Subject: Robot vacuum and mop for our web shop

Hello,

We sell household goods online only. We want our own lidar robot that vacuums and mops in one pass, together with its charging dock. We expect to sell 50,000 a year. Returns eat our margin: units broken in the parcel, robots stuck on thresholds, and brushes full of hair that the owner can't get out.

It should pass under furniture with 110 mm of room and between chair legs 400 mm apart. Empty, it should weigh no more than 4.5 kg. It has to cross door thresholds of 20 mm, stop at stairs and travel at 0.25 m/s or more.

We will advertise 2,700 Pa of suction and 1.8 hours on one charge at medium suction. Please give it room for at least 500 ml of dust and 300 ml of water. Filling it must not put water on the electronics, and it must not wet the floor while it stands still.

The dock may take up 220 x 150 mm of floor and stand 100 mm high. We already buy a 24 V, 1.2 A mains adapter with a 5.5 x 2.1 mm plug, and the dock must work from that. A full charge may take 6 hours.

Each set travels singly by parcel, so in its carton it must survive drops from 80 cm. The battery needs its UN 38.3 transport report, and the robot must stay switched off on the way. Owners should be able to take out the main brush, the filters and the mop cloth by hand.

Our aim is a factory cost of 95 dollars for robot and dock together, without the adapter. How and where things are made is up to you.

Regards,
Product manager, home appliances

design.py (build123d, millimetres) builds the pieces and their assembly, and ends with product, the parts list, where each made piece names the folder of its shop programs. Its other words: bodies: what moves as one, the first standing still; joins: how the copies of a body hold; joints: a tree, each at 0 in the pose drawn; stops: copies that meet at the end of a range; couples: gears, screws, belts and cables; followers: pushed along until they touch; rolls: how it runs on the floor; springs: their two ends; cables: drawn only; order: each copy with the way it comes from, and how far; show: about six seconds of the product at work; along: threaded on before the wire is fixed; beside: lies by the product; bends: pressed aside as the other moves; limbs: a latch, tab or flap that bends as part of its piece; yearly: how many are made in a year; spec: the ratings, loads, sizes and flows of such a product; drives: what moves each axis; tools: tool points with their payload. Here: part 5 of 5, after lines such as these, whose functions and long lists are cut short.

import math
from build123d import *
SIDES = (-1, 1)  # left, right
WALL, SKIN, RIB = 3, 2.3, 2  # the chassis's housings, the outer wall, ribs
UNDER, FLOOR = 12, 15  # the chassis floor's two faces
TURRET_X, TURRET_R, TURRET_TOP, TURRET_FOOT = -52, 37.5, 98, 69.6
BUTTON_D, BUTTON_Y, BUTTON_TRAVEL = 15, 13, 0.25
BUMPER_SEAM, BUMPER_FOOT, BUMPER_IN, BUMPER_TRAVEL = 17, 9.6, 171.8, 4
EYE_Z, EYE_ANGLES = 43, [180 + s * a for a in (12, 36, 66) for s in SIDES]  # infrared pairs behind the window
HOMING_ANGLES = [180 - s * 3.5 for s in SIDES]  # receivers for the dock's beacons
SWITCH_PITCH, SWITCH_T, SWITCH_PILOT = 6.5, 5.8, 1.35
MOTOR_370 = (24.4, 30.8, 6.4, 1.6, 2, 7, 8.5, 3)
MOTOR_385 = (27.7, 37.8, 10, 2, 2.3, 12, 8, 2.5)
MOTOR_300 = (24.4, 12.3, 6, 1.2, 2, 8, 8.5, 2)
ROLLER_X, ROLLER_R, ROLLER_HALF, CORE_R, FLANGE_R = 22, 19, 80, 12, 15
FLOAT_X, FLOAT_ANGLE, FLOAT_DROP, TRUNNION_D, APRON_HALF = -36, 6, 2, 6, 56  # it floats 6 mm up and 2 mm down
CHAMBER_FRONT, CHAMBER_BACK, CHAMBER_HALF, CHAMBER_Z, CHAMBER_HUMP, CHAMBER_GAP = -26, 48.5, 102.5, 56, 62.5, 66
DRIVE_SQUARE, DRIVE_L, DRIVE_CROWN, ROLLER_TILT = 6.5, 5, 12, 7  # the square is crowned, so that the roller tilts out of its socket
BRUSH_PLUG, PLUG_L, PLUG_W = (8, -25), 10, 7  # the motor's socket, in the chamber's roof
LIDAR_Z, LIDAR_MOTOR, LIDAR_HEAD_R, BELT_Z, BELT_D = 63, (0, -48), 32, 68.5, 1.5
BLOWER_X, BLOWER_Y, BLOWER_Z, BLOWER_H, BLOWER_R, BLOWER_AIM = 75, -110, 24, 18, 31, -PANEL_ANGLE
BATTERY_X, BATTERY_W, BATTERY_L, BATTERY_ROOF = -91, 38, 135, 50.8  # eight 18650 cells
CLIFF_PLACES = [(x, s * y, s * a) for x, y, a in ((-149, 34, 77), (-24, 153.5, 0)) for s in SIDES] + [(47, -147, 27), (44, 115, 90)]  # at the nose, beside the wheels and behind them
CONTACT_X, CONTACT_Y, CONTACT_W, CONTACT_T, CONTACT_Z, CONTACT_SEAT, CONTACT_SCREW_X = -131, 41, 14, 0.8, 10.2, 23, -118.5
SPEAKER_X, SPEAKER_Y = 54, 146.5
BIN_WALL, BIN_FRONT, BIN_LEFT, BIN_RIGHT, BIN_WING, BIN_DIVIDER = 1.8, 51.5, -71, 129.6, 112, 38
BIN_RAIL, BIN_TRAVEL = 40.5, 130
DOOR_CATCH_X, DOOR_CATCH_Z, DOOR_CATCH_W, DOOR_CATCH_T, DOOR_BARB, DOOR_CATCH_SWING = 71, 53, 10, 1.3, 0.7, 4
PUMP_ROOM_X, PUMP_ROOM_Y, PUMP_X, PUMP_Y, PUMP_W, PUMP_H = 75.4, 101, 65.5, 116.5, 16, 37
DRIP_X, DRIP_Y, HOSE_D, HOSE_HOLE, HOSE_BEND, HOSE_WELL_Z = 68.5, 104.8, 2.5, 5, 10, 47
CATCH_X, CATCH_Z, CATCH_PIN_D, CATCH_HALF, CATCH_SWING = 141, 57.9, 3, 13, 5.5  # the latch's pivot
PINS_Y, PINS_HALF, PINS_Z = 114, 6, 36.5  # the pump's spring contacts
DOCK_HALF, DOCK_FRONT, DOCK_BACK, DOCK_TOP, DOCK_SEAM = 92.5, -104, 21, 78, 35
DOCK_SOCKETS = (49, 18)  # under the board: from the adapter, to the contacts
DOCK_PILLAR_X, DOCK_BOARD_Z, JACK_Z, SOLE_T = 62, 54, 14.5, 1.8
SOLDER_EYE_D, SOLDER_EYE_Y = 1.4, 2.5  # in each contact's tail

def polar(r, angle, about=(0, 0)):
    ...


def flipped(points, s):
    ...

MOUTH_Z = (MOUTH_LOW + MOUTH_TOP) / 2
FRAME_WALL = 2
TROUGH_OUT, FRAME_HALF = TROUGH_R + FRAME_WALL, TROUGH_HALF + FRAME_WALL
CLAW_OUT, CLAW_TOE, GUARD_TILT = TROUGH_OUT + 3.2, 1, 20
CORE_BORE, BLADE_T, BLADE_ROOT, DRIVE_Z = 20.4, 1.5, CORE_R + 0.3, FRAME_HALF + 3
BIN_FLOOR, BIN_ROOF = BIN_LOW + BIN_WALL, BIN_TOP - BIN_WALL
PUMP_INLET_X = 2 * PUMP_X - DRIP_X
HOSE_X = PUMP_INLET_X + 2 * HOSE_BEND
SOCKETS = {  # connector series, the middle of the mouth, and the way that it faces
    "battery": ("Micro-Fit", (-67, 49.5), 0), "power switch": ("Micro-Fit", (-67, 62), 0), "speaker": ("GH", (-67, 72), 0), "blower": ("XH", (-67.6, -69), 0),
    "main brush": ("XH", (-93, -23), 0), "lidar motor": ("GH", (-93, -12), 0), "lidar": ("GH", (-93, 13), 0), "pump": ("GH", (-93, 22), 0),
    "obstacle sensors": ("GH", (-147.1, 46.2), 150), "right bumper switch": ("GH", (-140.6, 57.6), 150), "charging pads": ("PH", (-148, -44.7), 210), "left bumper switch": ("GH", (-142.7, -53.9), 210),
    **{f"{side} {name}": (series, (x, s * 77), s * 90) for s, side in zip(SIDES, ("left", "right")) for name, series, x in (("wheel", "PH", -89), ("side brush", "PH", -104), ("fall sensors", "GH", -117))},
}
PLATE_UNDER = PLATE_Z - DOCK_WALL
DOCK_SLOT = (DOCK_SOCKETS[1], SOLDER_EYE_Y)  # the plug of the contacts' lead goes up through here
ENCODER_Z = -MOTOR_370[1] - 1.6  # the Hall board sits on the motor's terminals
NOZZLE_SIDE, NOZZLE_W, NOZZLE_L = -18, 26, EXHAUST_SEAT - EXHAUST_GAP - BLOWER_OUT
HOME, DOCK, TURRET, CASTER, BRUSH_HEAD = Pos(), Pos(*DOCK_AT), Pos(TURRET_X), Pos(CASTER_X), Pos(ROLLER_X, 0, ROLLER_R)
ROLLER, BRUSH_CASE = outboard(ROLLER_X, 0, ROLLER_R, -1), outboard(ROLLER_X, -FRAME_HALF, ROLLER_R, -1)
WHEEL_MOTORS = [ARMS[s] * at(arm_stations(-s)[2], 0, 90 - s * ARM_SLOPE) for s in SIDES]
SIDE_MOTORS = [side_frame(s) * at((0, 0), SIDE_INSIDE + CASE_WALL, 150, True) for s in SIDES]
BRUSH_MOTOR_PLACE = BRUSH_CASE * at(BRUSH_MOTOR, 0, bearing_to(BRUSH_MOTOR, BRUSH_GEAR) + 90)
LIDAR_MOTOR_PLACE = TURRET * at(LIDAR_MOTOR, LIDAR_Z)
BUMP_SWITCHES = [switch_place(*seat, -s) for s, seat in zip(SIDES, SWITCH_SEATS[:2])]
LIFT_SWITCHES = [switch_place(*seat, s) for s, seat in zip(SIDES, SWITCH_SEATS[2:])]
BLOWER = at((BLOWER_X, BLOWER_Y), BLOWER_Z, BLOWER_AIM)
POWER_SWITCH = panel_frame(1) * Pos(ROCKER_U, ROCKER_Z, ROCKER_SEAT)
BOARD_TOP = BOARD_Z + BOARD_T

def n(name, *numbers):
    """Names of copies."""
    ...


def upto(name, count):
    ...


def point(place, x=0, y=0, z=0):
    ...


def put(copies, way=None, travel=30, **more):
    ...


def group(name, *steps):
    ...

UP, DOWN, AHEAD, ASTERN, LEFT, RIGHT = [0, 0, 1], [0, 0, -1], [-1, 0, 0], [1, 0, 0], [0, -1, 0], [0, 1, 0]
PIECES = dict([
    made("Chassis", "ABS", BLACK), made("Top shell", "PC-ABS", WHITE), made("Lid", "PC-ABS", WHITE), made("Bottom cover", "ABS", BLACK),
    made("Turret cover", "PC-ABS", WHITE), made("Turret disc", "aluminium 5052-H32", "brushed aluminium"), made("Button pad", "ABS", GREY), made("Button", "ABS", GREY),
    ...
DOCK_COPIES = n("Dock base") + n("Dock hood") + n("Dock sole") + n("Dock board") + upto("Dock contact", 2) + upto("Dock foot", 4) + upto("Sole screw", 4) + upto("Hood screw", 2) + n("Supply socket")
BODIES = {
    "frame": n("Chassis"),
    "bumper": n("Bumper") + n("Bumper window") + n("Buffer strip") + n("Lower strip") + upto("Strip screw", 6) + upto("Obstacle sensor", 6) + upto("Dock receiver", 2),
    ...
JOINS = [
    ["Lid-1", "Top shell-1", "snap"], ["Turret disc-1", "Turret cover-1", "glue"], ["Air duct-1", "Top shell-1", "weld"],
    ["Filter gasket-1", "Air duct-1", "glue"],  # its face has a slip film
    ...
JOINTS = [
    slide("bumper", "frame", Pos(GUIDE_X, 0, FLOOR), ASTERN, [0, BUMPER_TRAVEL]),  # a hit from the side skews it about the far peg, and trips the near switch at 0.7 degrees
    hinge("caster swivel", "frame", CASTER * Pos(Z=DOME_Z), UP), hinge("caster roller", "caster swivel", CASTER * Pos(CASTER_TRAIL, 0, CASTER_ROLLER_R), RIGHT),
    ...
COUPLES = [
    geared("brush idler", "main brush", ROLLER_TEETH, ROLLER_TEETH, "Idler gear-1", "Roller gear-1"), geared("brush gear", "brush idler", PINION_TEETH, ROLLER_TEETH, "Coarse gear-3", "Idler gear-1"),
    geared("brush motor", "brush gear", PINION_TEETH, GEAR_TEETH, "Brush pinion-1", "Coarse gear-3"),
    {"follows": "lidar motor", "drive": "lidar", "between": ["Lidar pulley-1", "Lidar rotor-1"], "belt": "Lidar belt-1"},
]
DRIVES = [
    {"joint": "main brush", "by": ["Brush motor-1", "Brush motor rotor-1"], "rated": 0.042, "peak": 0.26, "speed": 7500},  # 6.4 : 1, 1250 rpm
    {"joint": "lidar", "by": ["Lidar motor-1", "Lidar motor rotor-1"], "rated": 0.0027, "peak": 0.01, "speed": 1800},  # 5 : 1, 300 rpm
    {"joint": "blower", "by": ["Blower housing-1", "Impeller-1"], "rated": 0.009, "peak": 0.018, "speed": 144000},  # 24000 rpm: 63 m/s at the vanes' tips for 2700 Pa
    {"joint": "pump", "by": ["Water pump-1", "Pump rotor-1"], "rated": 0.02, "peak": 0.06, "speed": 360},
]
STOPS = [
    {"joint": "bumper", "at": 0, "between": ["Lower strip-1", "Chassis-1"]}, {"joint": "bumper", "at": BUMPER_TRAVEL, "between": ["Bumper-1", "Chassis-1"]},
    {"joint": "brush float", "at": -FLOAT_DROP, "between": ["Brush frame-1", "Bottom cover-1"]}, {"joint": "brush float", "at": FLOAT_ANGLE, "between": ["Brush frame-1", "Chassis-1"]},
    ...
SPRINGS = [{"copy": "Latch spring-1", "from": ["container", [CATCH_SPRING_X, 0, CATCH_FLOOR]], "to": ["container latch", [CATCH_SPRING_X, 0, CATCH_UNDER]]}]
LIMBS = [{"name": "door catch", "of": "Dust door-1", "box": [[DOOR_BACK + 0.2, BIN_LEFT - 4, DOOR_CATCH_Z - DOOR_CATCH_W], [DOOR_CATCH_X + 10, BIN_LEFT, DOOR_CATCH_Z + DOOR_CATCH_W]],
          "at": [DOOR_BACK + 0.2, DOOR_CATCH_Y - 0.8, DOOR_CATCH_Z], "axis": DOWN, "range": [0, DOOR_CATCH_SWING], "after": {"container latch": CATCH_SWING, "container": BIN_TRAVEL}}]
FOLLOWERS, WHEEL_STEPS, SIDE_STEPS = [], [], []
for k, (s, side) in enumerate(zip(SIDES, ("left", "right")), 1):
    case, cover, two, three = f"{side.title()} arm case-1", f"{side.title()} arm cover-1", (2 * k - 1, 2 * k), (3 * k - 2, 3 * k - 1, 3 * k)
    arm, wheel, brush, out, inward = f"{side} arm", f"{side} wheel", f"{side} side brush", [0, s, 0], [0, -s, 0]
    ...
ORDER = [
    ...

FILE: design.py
    group("brush drive", put(n("Brush case")), put(n("Gear pin", 1, 2), LEFT), put(n("Brush motor") + n("Brush motor rotor"), RIGHT), put(upto("Brush motor screw", 2), LEFT),
          *[put([gear], LEFT) for gear in ("Brush pinion-1", "Coarse gear-3", "Idler gear-1", "Roller gear-1")], put(n("Brush case cover"), LEFT)),
    group("guard", put(n("Brush guard")), put(n("Guard lip"), ASTERN)),
    group("brush head", put(n("Brush frame")), put(n("Duct boot"), ASTERN), put(["@brush drive"], LEFT, 60), put(upto("Brush case screw", 2), LEFT)),
    group("battery", put(n("Battery")), put(n("Battery foam"), UP)),
    put(["@brush head"], DOWN, 70), put(["@battery"], DOWN, 55), put(n("Bottom cover"), DOWN), put(upto("Cover screw", 6), DOWN),
    # roller and guard go in last, the way that the owner fits them
    put(["@roller"], turn={"at": point(ROLLER, z=DRIVE_Z), "axis": AHEAD, "angle": ROLLER_TILT}, path=[[0, *polar(DRIVE_L + 0.6, -ROLLER_TILT)], [0, 0, -45]]),
    put(["@guard"], turn={"at": point(BRUSH_HEAD, CLAW_OUT, 0, FRAME_WALL), "axis": LEFT, "angle": GUARD_TILT}, path=[[-CLAW_TOE, 0, 0], [0, 0, -30]]),
    group("bumper", put(n("Bumper")), put(n("Bumper window"), AHEAD, 150), put(n("Buffer strip"), AHEAD, 130),
          *[put(n(name, k), [*polar(-1, a), 0]) for name, angles in (("Obstacle sensor", EYE_ANGLES), ("Dock receiver", HOMING_ANGLES)) for k, a in enumerate(angles, 1)]),
    put(["@bumper"], AHEAD, 190), put(n("Lower strip"), DOWN), put(upto("Strip screw", 6), DOWN),
    put(["@left side brush"], DOWN), put(["@right side brush"], DOWN), put(upto("Hub screw", 2), DOWN),
    group("dock", put(n("Dock base")), put(n("Supply socket"), ASTERN), put(upto("Dock contact", 2), DOWN), put(n("Dock board"), UP), put(n("Dock hood"), UP, 45), put(upto("Hood screw", 2), DOWN, 70),
          put(n("Dock sole"), DOWN), put(upto("Sole screw", 4), DOWN), put(upto("Dock foot", 4), DOWN)),
    put(["@dock"], UP, 90),
]

# Rails: 14.4 V (12 to 16.8), 5 A, from the battery through a 6.3 A fuse and the power switch; from it 5 V, 2 A (AP63205), and 3.3 V, 0.8 A (AMS1117);
#   24 V, 1.2 A, from the dock's adapter through its resettable fuse and its switch, which closes only when it finds the robot's 10k on the contacts, to the pads
#   and the charger (a BQ24610: 1.15 A to 16.8 V, with precharge, thermistor and timer). It needs no controller, and feeds the battery's side of the power switch.
# Drivers and inputs, each reached by the lead of the socket of that name:
#   wheel motors: a DRV8870 each, limited to 1 A; their Hall encoders and lift switches go to the controller through the same plug
#   main brush, 0.8 A, through the socket in its chamber, and side brushes, 0.2 A: an AO3400 each on 14.4 V, pulsed down to 12 V, with shunts that show a jam
#   pump and lidar motor: an AO3400 each on 5 V; blower, 2.1 A: its own driver on 14.4 V, with PWM and a speed signal; lidar: switched 5 V and a serial line; speaker: PAM8302
#   fall and obstacle sensors: a four-core cable each, for 3.3 V, ground, the pulsed emitter and an analogue input; dock receivers: a three-core cable each, to an input
#   bumper switches: inputs. A button pauses the robot; the power switch cuts all drives.
WIRE_HEIGHT = {"GH": 2.1, "PH": 2.6, "XH": 3.2, "Micro-Fit": 2.6}  # of a plug's wires above the board
COLOURS = ("red plastic", "black plastic", "white plastic", "yellow plastic")
BATTERY_CORES = ("black plastic", "white plastic", "red plastic")  # minus, thermistor and plus, on the socket's pins 3, 2 and 1


def cable(d, finish, points, bodies=("frame",), start=None):
    """A smooth run through the points. The last body holds its end, the first all the rest."""
    spots = [Vector(*p) for p in points]
    legs = [(b - a).normalized() for a, b in zip(spots, spots[1:])]
    ways = [Vector(*start) if start else legs[0], *[(a + b).normalized() for a, b in zip(legs, legs[1:])], legs[-1]]
    held = [bodies[0]] * (len(spots) - 1) + [bodies[-1]]
    return {"d": d, "finish": finish, "through": [[body, [round(v, 2) for v in p], [round(v, 3) for v in way]] for body, p, way in zip(held, spots, ways)]}


def lead(socket, d, route, ends, body="frame", colours=COLOURS):
    """From a socket of the main board: one core for each end, or one cable with all its cores."""
    series, mouth, facing = SOCKETS[socket]
    wires = []
    for k, end in enumerate(ends):
        aside = (k - (len(ends) - 1) / 2) * d
        plug = (*polar(aside, facing + 90, mouth), BOARD_TOP + WIRE_HEIGHT[series])
        run = [(x + 0.6 * aside, y + 0.6 * aside, z) for x, y, z in route]
        wires.append(cable(d, colours[k] if len(ends) > 1 else "grey plastic", [plug, *run, end], ("frame", body), (*polar(1, facing), 0)))
    return wires


def tags(place, motor):
    return [point(place, s * 0.33 * motor[0], 0, -motor[1] - 3) for s in SIDES]


def switch_tags(place):
    """Common and normally open."""
    return [point(place, x, -5, SWITCH_T / 2) for x in (-5.08, 0)]


FALL_PLUGS = [(x, y, FLOOR + 15) for x, y, _ in CLIFF_PLACES]
RIM_ROUTE = [(-111.8, 89.6, 65), (-101.8, 111, 64), (-74.9, 121.2, 67), (-72, 138.2, 65), (-47.6, 147.9, 63), (-28, 154, 58), (-8, 156, 50), (7, 158.5, 47), (20, 166, 46), (34, 160, 45)]  # round the wheel well to the rear fall sensors
PAD_TAILS = [(CONTACT_SCREW_X + 1.5, s * (CONTACT_Y + 5), CONTACT_SEAT + CONTACT_T) for s in SIDES]
HOSE_CROWN = (PUMP_INLET_X + HOSE_BEND, HOSE_WELL_Z + 1.5)
PLUG_POLES = [(BRUSH_PLUG[0] + s * 1.5, BRUSH_PLUG[1]) for s in SIDES]
WHEEL_SLACK = [(-87, 88, 63.5), (-80, 100, 67), (-69, 105, 69), (-59.5, 100.5, 69), (-57, 92.5, 65), (-57.5, 89.5, 58)]  # a bow over the wheel well, which pays out as the arm drops
SENSOR_CABLE, BUMPER_ENTRY = 1.3, 162  # the bumper's cables come through the shell at this angle


def sensor_lead(k, angle):
    """One bumper sensor's own cable: a loop of slack behind the shell's wall, then along the bumper at its own height."""
    series, mouth, facing = SOCKETS["obstacle sensors"]
    aside, way, r = (k - 3.5) * SENSOR_CABLE, math.copysign(1, angle - BUMPER_ENTRY), BUMPER_IN - 1.3
    rank = sum(0 < way * (a - BUMPER_ENTRY) < way * (angle - BUMPER_ENTRY) for a in EYE_ANGLES + HOMING_ANGLES)
    z, start, end = EYE_Z + 9 + rank * SENSOR_CABLE * 1.1, BUMPER_ENTRY + way * 2, angle - way * 2
    steps = max(round(abs(end - start) / 6), 1)
    plug = (*polar(aside, facing + 90, mouth), BOARD_TOP + WIRE_HEIGHT[series])
    slack = [(*polar(aside, facing + 90, polar(out, facing, mouth)), height) for out, height in ((5.5, 58), (1.5, 50), (-1, 42), (4, 37.5), (9, 42), (12, 50))]
    run = [(*polar(r if j else r - 2, start + (end - start) * j / steps), z) for j in range(steps + 1)]
    route = cable(SENSOR_CABLE, "grey plastic", [plug, *slack, *run, (*polar(r - 0.9, angle), EYE_Z + 4.5)], ("bumper",), (*polar(1, facing), 0))
    for spot in route["through"][:len(slack) - 1]:
        spot[0] = "frame"
    return route


CABLES = [
    *lead("battery", 1.6, [(-58, 50, 64), (-52, 57, 60), (-57, 68, 56.5), (-69, 71.5, 56.4), (-78, 72, 52), (-74.8, 72, 42), (-74.8, 72, 22), (-83, 72, 15.5), (-91.8, 72, 22), (-92, 72, 37), (-87.5, 71.5, 43), (-83, 71, 38.5)],
          [(BATTERY_X + 6 + k * 2, BATTERY_L / 2 + 3, UNDER + BATTERY_W / 2 + 2) for k in range(3)], colours=BATTERY_CORES),
    *lead("power switch", 1.6, [(-45, 61, 64), (-14, 58, 61.5), (20, 76, 61.5), (43, 100, 62), (44.5, 130, 58), (51, 142, 47)], [point(POWER_SWITCH, 0, y, -16.5) for y in (0, 5)]),
    *lead("speaker", 1, [(-40, 74, 62), (15, 86, 61), (42, 96, 61), (44.5, 130, 46), (49, 141, 30)], [(SPEAKER_X + s * 3, SPEAKER_Y - 6, FLOOR + 2.6) for s in SIDES]),
    *lead("blower", 1.1, [(-48, -70, 66), (-28, -72, 68), (20, -82, 68), (40, -91, 62), (43, -92, 46), (42.5, -92, 27.5), (44, -97.5, 22.5)], [point(BLOWER, x, -18, -0.8) for x in (-17.4, -16.2, -15, -13.8)]),
    *lead("main brush", 1.3, [(-85, -23.5, 61), (-60, -26, 58), (-32, -21, 60.5), (-12, -20, 62), (2, -24, 66)], [(*pole, CHAMBER_Z + WALL + 3) for pole in PLUG_POLES]),
    *[cable(1.3, colour, [(*pole, CHAMBER_Z + WALL - 9), *[(x + s * 0.8, y, z + s * 0.6) for x, y, z in ((6, -19, 46), (1, 4, 47), (-9, 16, 48), (-19, 4, 48), (-14, -26, 47))], tag], ("frame", "brush float"), DOWN)
      for colour, s, pole, tag in zip(COLOURS, SIDES, PLUG_POLES, tags(BRUSH_MOTOR_PLACE, MOTOR_385))],  # long enough to plug in with the brush head outside
    *lead("lidar motor", 1, [(-85, -13, 60), (-66, -18, 56), (-55, -32, 46), (-52, -42, 44)], tags(LIDAR_MOTOR_PLACE, MOTOR_300)),
    *lead("lidar", 1, [(-85, 14, 60), (-70, 16, 57), (-50, 15, 52), (-40, 4, 50), (-50, -6, 52), (-66, 0, 58)], [(TURRET_X - 25, 0, LIDAR_Z - 3.5)]),

    *lead("pump", 1, [(-85, 23, 61), (-60, 25, 58), (-30, 23, 61), (0, 21, 60.5), (30, 35, 61), (43, 70, 61.5), (44, 98.5, 56.5), (42.5, 112, 46)], [(BIN_FRONT - 6, PINS_Y + s * 2.5, PINS_Z + 3) for s in SIDES]),
    *[sensor_lead(k, angle) for k, angle in enumerate(sorted(EYE_ANGLES + HOMING_ANGLES))],
    *lead("charging pads", 1.3, [(-153, -48, 59), (-150.5, -47.5, 51), (-124, -42, 39.5)], PAD_TAILS[:1]),
    *lead("charging pads", 1.3, [(-153.5, -46.5, 59), (-151.5, -43.5, 51), (-124, -22, 46), (-121, 15, 44), (-119, 42, 32)], PAD_TAILS[1:]),
    *lead("left wheel", 2, flipped(WHEEL_SLACK, -1), [point(WHEEL_MOTORS[0], -6, -9.3, ENCODER_Z - 3)], "left arm"),
    *lead("left wheel", 1, [(-86, -88, 66), (-62, -102, 65), (-40, -108.5, 68), (-31.5, -113.5, 68.5)], switch_tags(LIFT_SWITCHES[0])),
    *lead("left side brush", 1, [(-91.5, -87, 70.5), (-91, -95.5, 65)], tags(SIDE_MOTORS[0], MOTOR_370)),
    *lead("left bumper switch", 1, [(-146.5, -58.5, 59), (-141, -61, 51), (-129, -70, 42)], switch_tags(BUMP_SWITCHES[0])),
    *lead("left fall sensors", 1, [(-117.5, -82, 58.5), (-118, -78.5, 52), (-119.5, -55, 47), (-134, -41, 44), (-147, -35, 38)], FALL_PLUGS[0:1]),
    *lead("left fall sensors", 1, [(-113, -90, 65), (-102.5, -112, 64), (-76, -122, 67), (-73, -139, 65), (-48, -149, 63), (-30, -153, 50)], FALL_PLUGS[2:3]),
    *lead("left fall sensors", 1, flipped(RIM_ROUTE, -1) + [(44, -150, 41)], FALL_PLUGS[4:5]),
    *lead("right wheel", 2, WHEEL_SLACK, [point(WHEEL_MOTORS[1], 6, -9.3, ENCODER_Z - 3)], "right arm"),
    *lead("right wheel", 1, [(-86, 88, 66), (-62, 102, 65), (-40, 109, 67.5), (-31.5, 113.5, 68.5)], switch_tags(LIFT_SWITCHES[1])),
    *lead("right side brush", 1, [(-102.5, 83, 65.5), (-99, 90.5, 67)], tags(SIDE_MOTORS[1], MOTOR_370)[::-1]),  # poled the other way round from the left, so that both brushes sweep inward
    *lead("right bumper switch", 1, [(-146.5, 59, 58), (-142, 60.5, 50.5), (-129, 70, 42)], switch_tags(BUMP_SWITCHES[1])),
    *lead("right fall sensors", 1, [(-117.5, 82, 58.5), (-118, 78.5, 52), (-119.5, 55, 47), (-134, 41, 44), (-147, 35, 38)], FALL_PLUGS[1:2]),
    *lead("right fall sensors", 1, [(-113, 90, 65), (-102.5, 112, 64), (-76, 122, 67), (-73, 139, 65), (-48, 149, 63), (-30, 153, 50)], FALL_PLUGS[3:4]),
    *lead("right fall sensors", 1, RIM_ROUTE + [(43, 146, 44), (43, 132, 38), (43.5, 122, 36)], FALL_PLUGS[5:6]),
    *[cable(1, COLOURS[k], [(BIN_FRONT + 5.5, PINS_Y + s * 2.5, PINS_Z + 3), (BIN_FRONT + 6, PINS_Y + s * 3.4, 50), (PUMP_X - 3, PUMP_Y + s * 3.4, 57), (PUMP_X + 2.5, PUMP_Y + s * 3.4, 55), (PUMP_X + 3.5, PUMP_Y + s * 3.4, BIN_FLOOR + PUMP_H)], ("container",)) for k, s in enumerate(SIDES)],
    cable(HOSE_D, "clear", [(x, DRIP_Y, z) for x, z in [(PUMP_INLET_X, BIN_FLOOR + 14), *[polar(HOSE_BEND, a, HOSE_CROWN) for a in range(180, -1, -30)], (HOSE_X, BIN_FLOOR + 8), (HOSE_X, BIN_FLOOR + 1.5)]], ("container",)),  # suction hose
    *[cable(1.3, COLOURS[1 - k], [point(DOCK, *p) for p in ((DOCK_SOCKETS[0] - s, 0, DOCK_BOARD_Z - 6), (DOCK_SOCKETS[0] - s, 2, 38), (57, 9.5, 24 + s), (68, 8, 17 + s), (DOCK_HALF - 16, s * 1.5, JACK_Z))]) for k, s in enumerate(SIDES)],
    *[cable(1.3, COLOURS[k], [point(DOCK, *p) for p in ((DOCK_SLOT[0] + s, 0, DOCK_BOARD_Z - 6), (DOCK_SLOT[0] - 3 * s, -6, 34), (DOCK_SLOT[0] - s, 6, 20), (DOCK_SLOT[0] + s, DOCK_SLOT[1], 9),
                                                        *[(x, SOLDER_EYE_Y, PLATE_UNDER - 1.2) for x in (DOCK_SLOT[0] + 5.5 * s, DOCK_SLOT[0] + 12 * s, s * (CONTACT_Y - 6))], (s * CONTACT_Y, SOLDER_EYE_Y, PLATE_UNDER - 0.8))])
      for k, s in enumerate(SIDES)],  # soldered to the contacts beforehand
]

product = {
    "name": "Lidar robot vacuum and mop with charging dock",
    "yearly": 50000,
    "pieces": PIECES, "bodies": BODIES, "joins": JOINS, "joints": JOINTS, "stops": STOPS, "couples": COUPLES, "followers": FOLLOWERS, "springs": SPRINGS, "limbs": LIMBS, "drives": DRIVES,
    "bends": [["Leaf spring-1", "Bumper-1"], ["Leaf spring-1", "Bumper window-1"],
              ["Duct boot-1", "Chassis-1"], ["Duct boot-1", "Dust door-1"]],  # its far end stays in the chassis's plate while its fold gives
    "tools": [{"on": "Container tub-1", "at": [105, 60, 35], "payload_kg": 0.45}],  # water and dust
    "rolls": {"along": AHEAD, "wheels": [["left wheel", "Tyre-1"], ["right wheel", "Tyre-2"], ["caster roller", "Caster roller-1"]]},
    "beside": DOCK_COPIES,
    "cables": CABLES,
    "order": ORDER,
    "show": [
        {"move": {"left button": BUTTON_TRAVEL}, "seconds": 0.1},
        {"move": {"roll": 300, "left button": 0, "main brush": 1800, "left side brush": 720, "right side brush": 720, "lidar": 1080, "blower": 3600, "pump": 360}, "seconds": 2.2, "steady": True},
        {"move": {"bumper": BUMPER_TRAVEL, "brush float": FLOAT_ANGLE, "caster swivel": 180, "lidar": 1260}, "seconds": 0.4},
        {"move": {"roll": 0, "bumper": 0, "brush float": 0, "main brush": 2880, "left side brush": 1080, "right side brush": 1080, "lidar": 1800, "blower": 5760, "pump": 720}, "seconds": 1.5},
        {"move": {"container latch": CATCH_SWING}, "seconds": 0.3}, {"move": {"container": BIN_TRAVEL}, "seconds": 0.8}, {"move": {"door catch": DOOR_CATCH_SWING}, "seconds": 0.2},
        {"move": {"dust door": 70}, "seconds": 0.6}, {"move": {"dust door": 0}, "seconds": 0.5}, {"move": {"door catch": 0}, "seconds": 0.1},
        {"move": {"container": 0}, "seconds": 0.7}, {"move": {"container latch": 0, "caster swivel": 360}, "seconds": 0.3},
    ],
    "spec": {"grams": 3800, "volts": 14.4, "watts": 41, "run_hours": 1.8,
             "flows": [{"of": "air", "bar": 0.027, "in": [ROLLER_X + TROUGH_OUT - 1, 0, MOUTH_Z], "out": point(BLOWER, NOZZLE_L + 1, NOZZLE_SIDE, BLOWER_H / 2)}]},
}
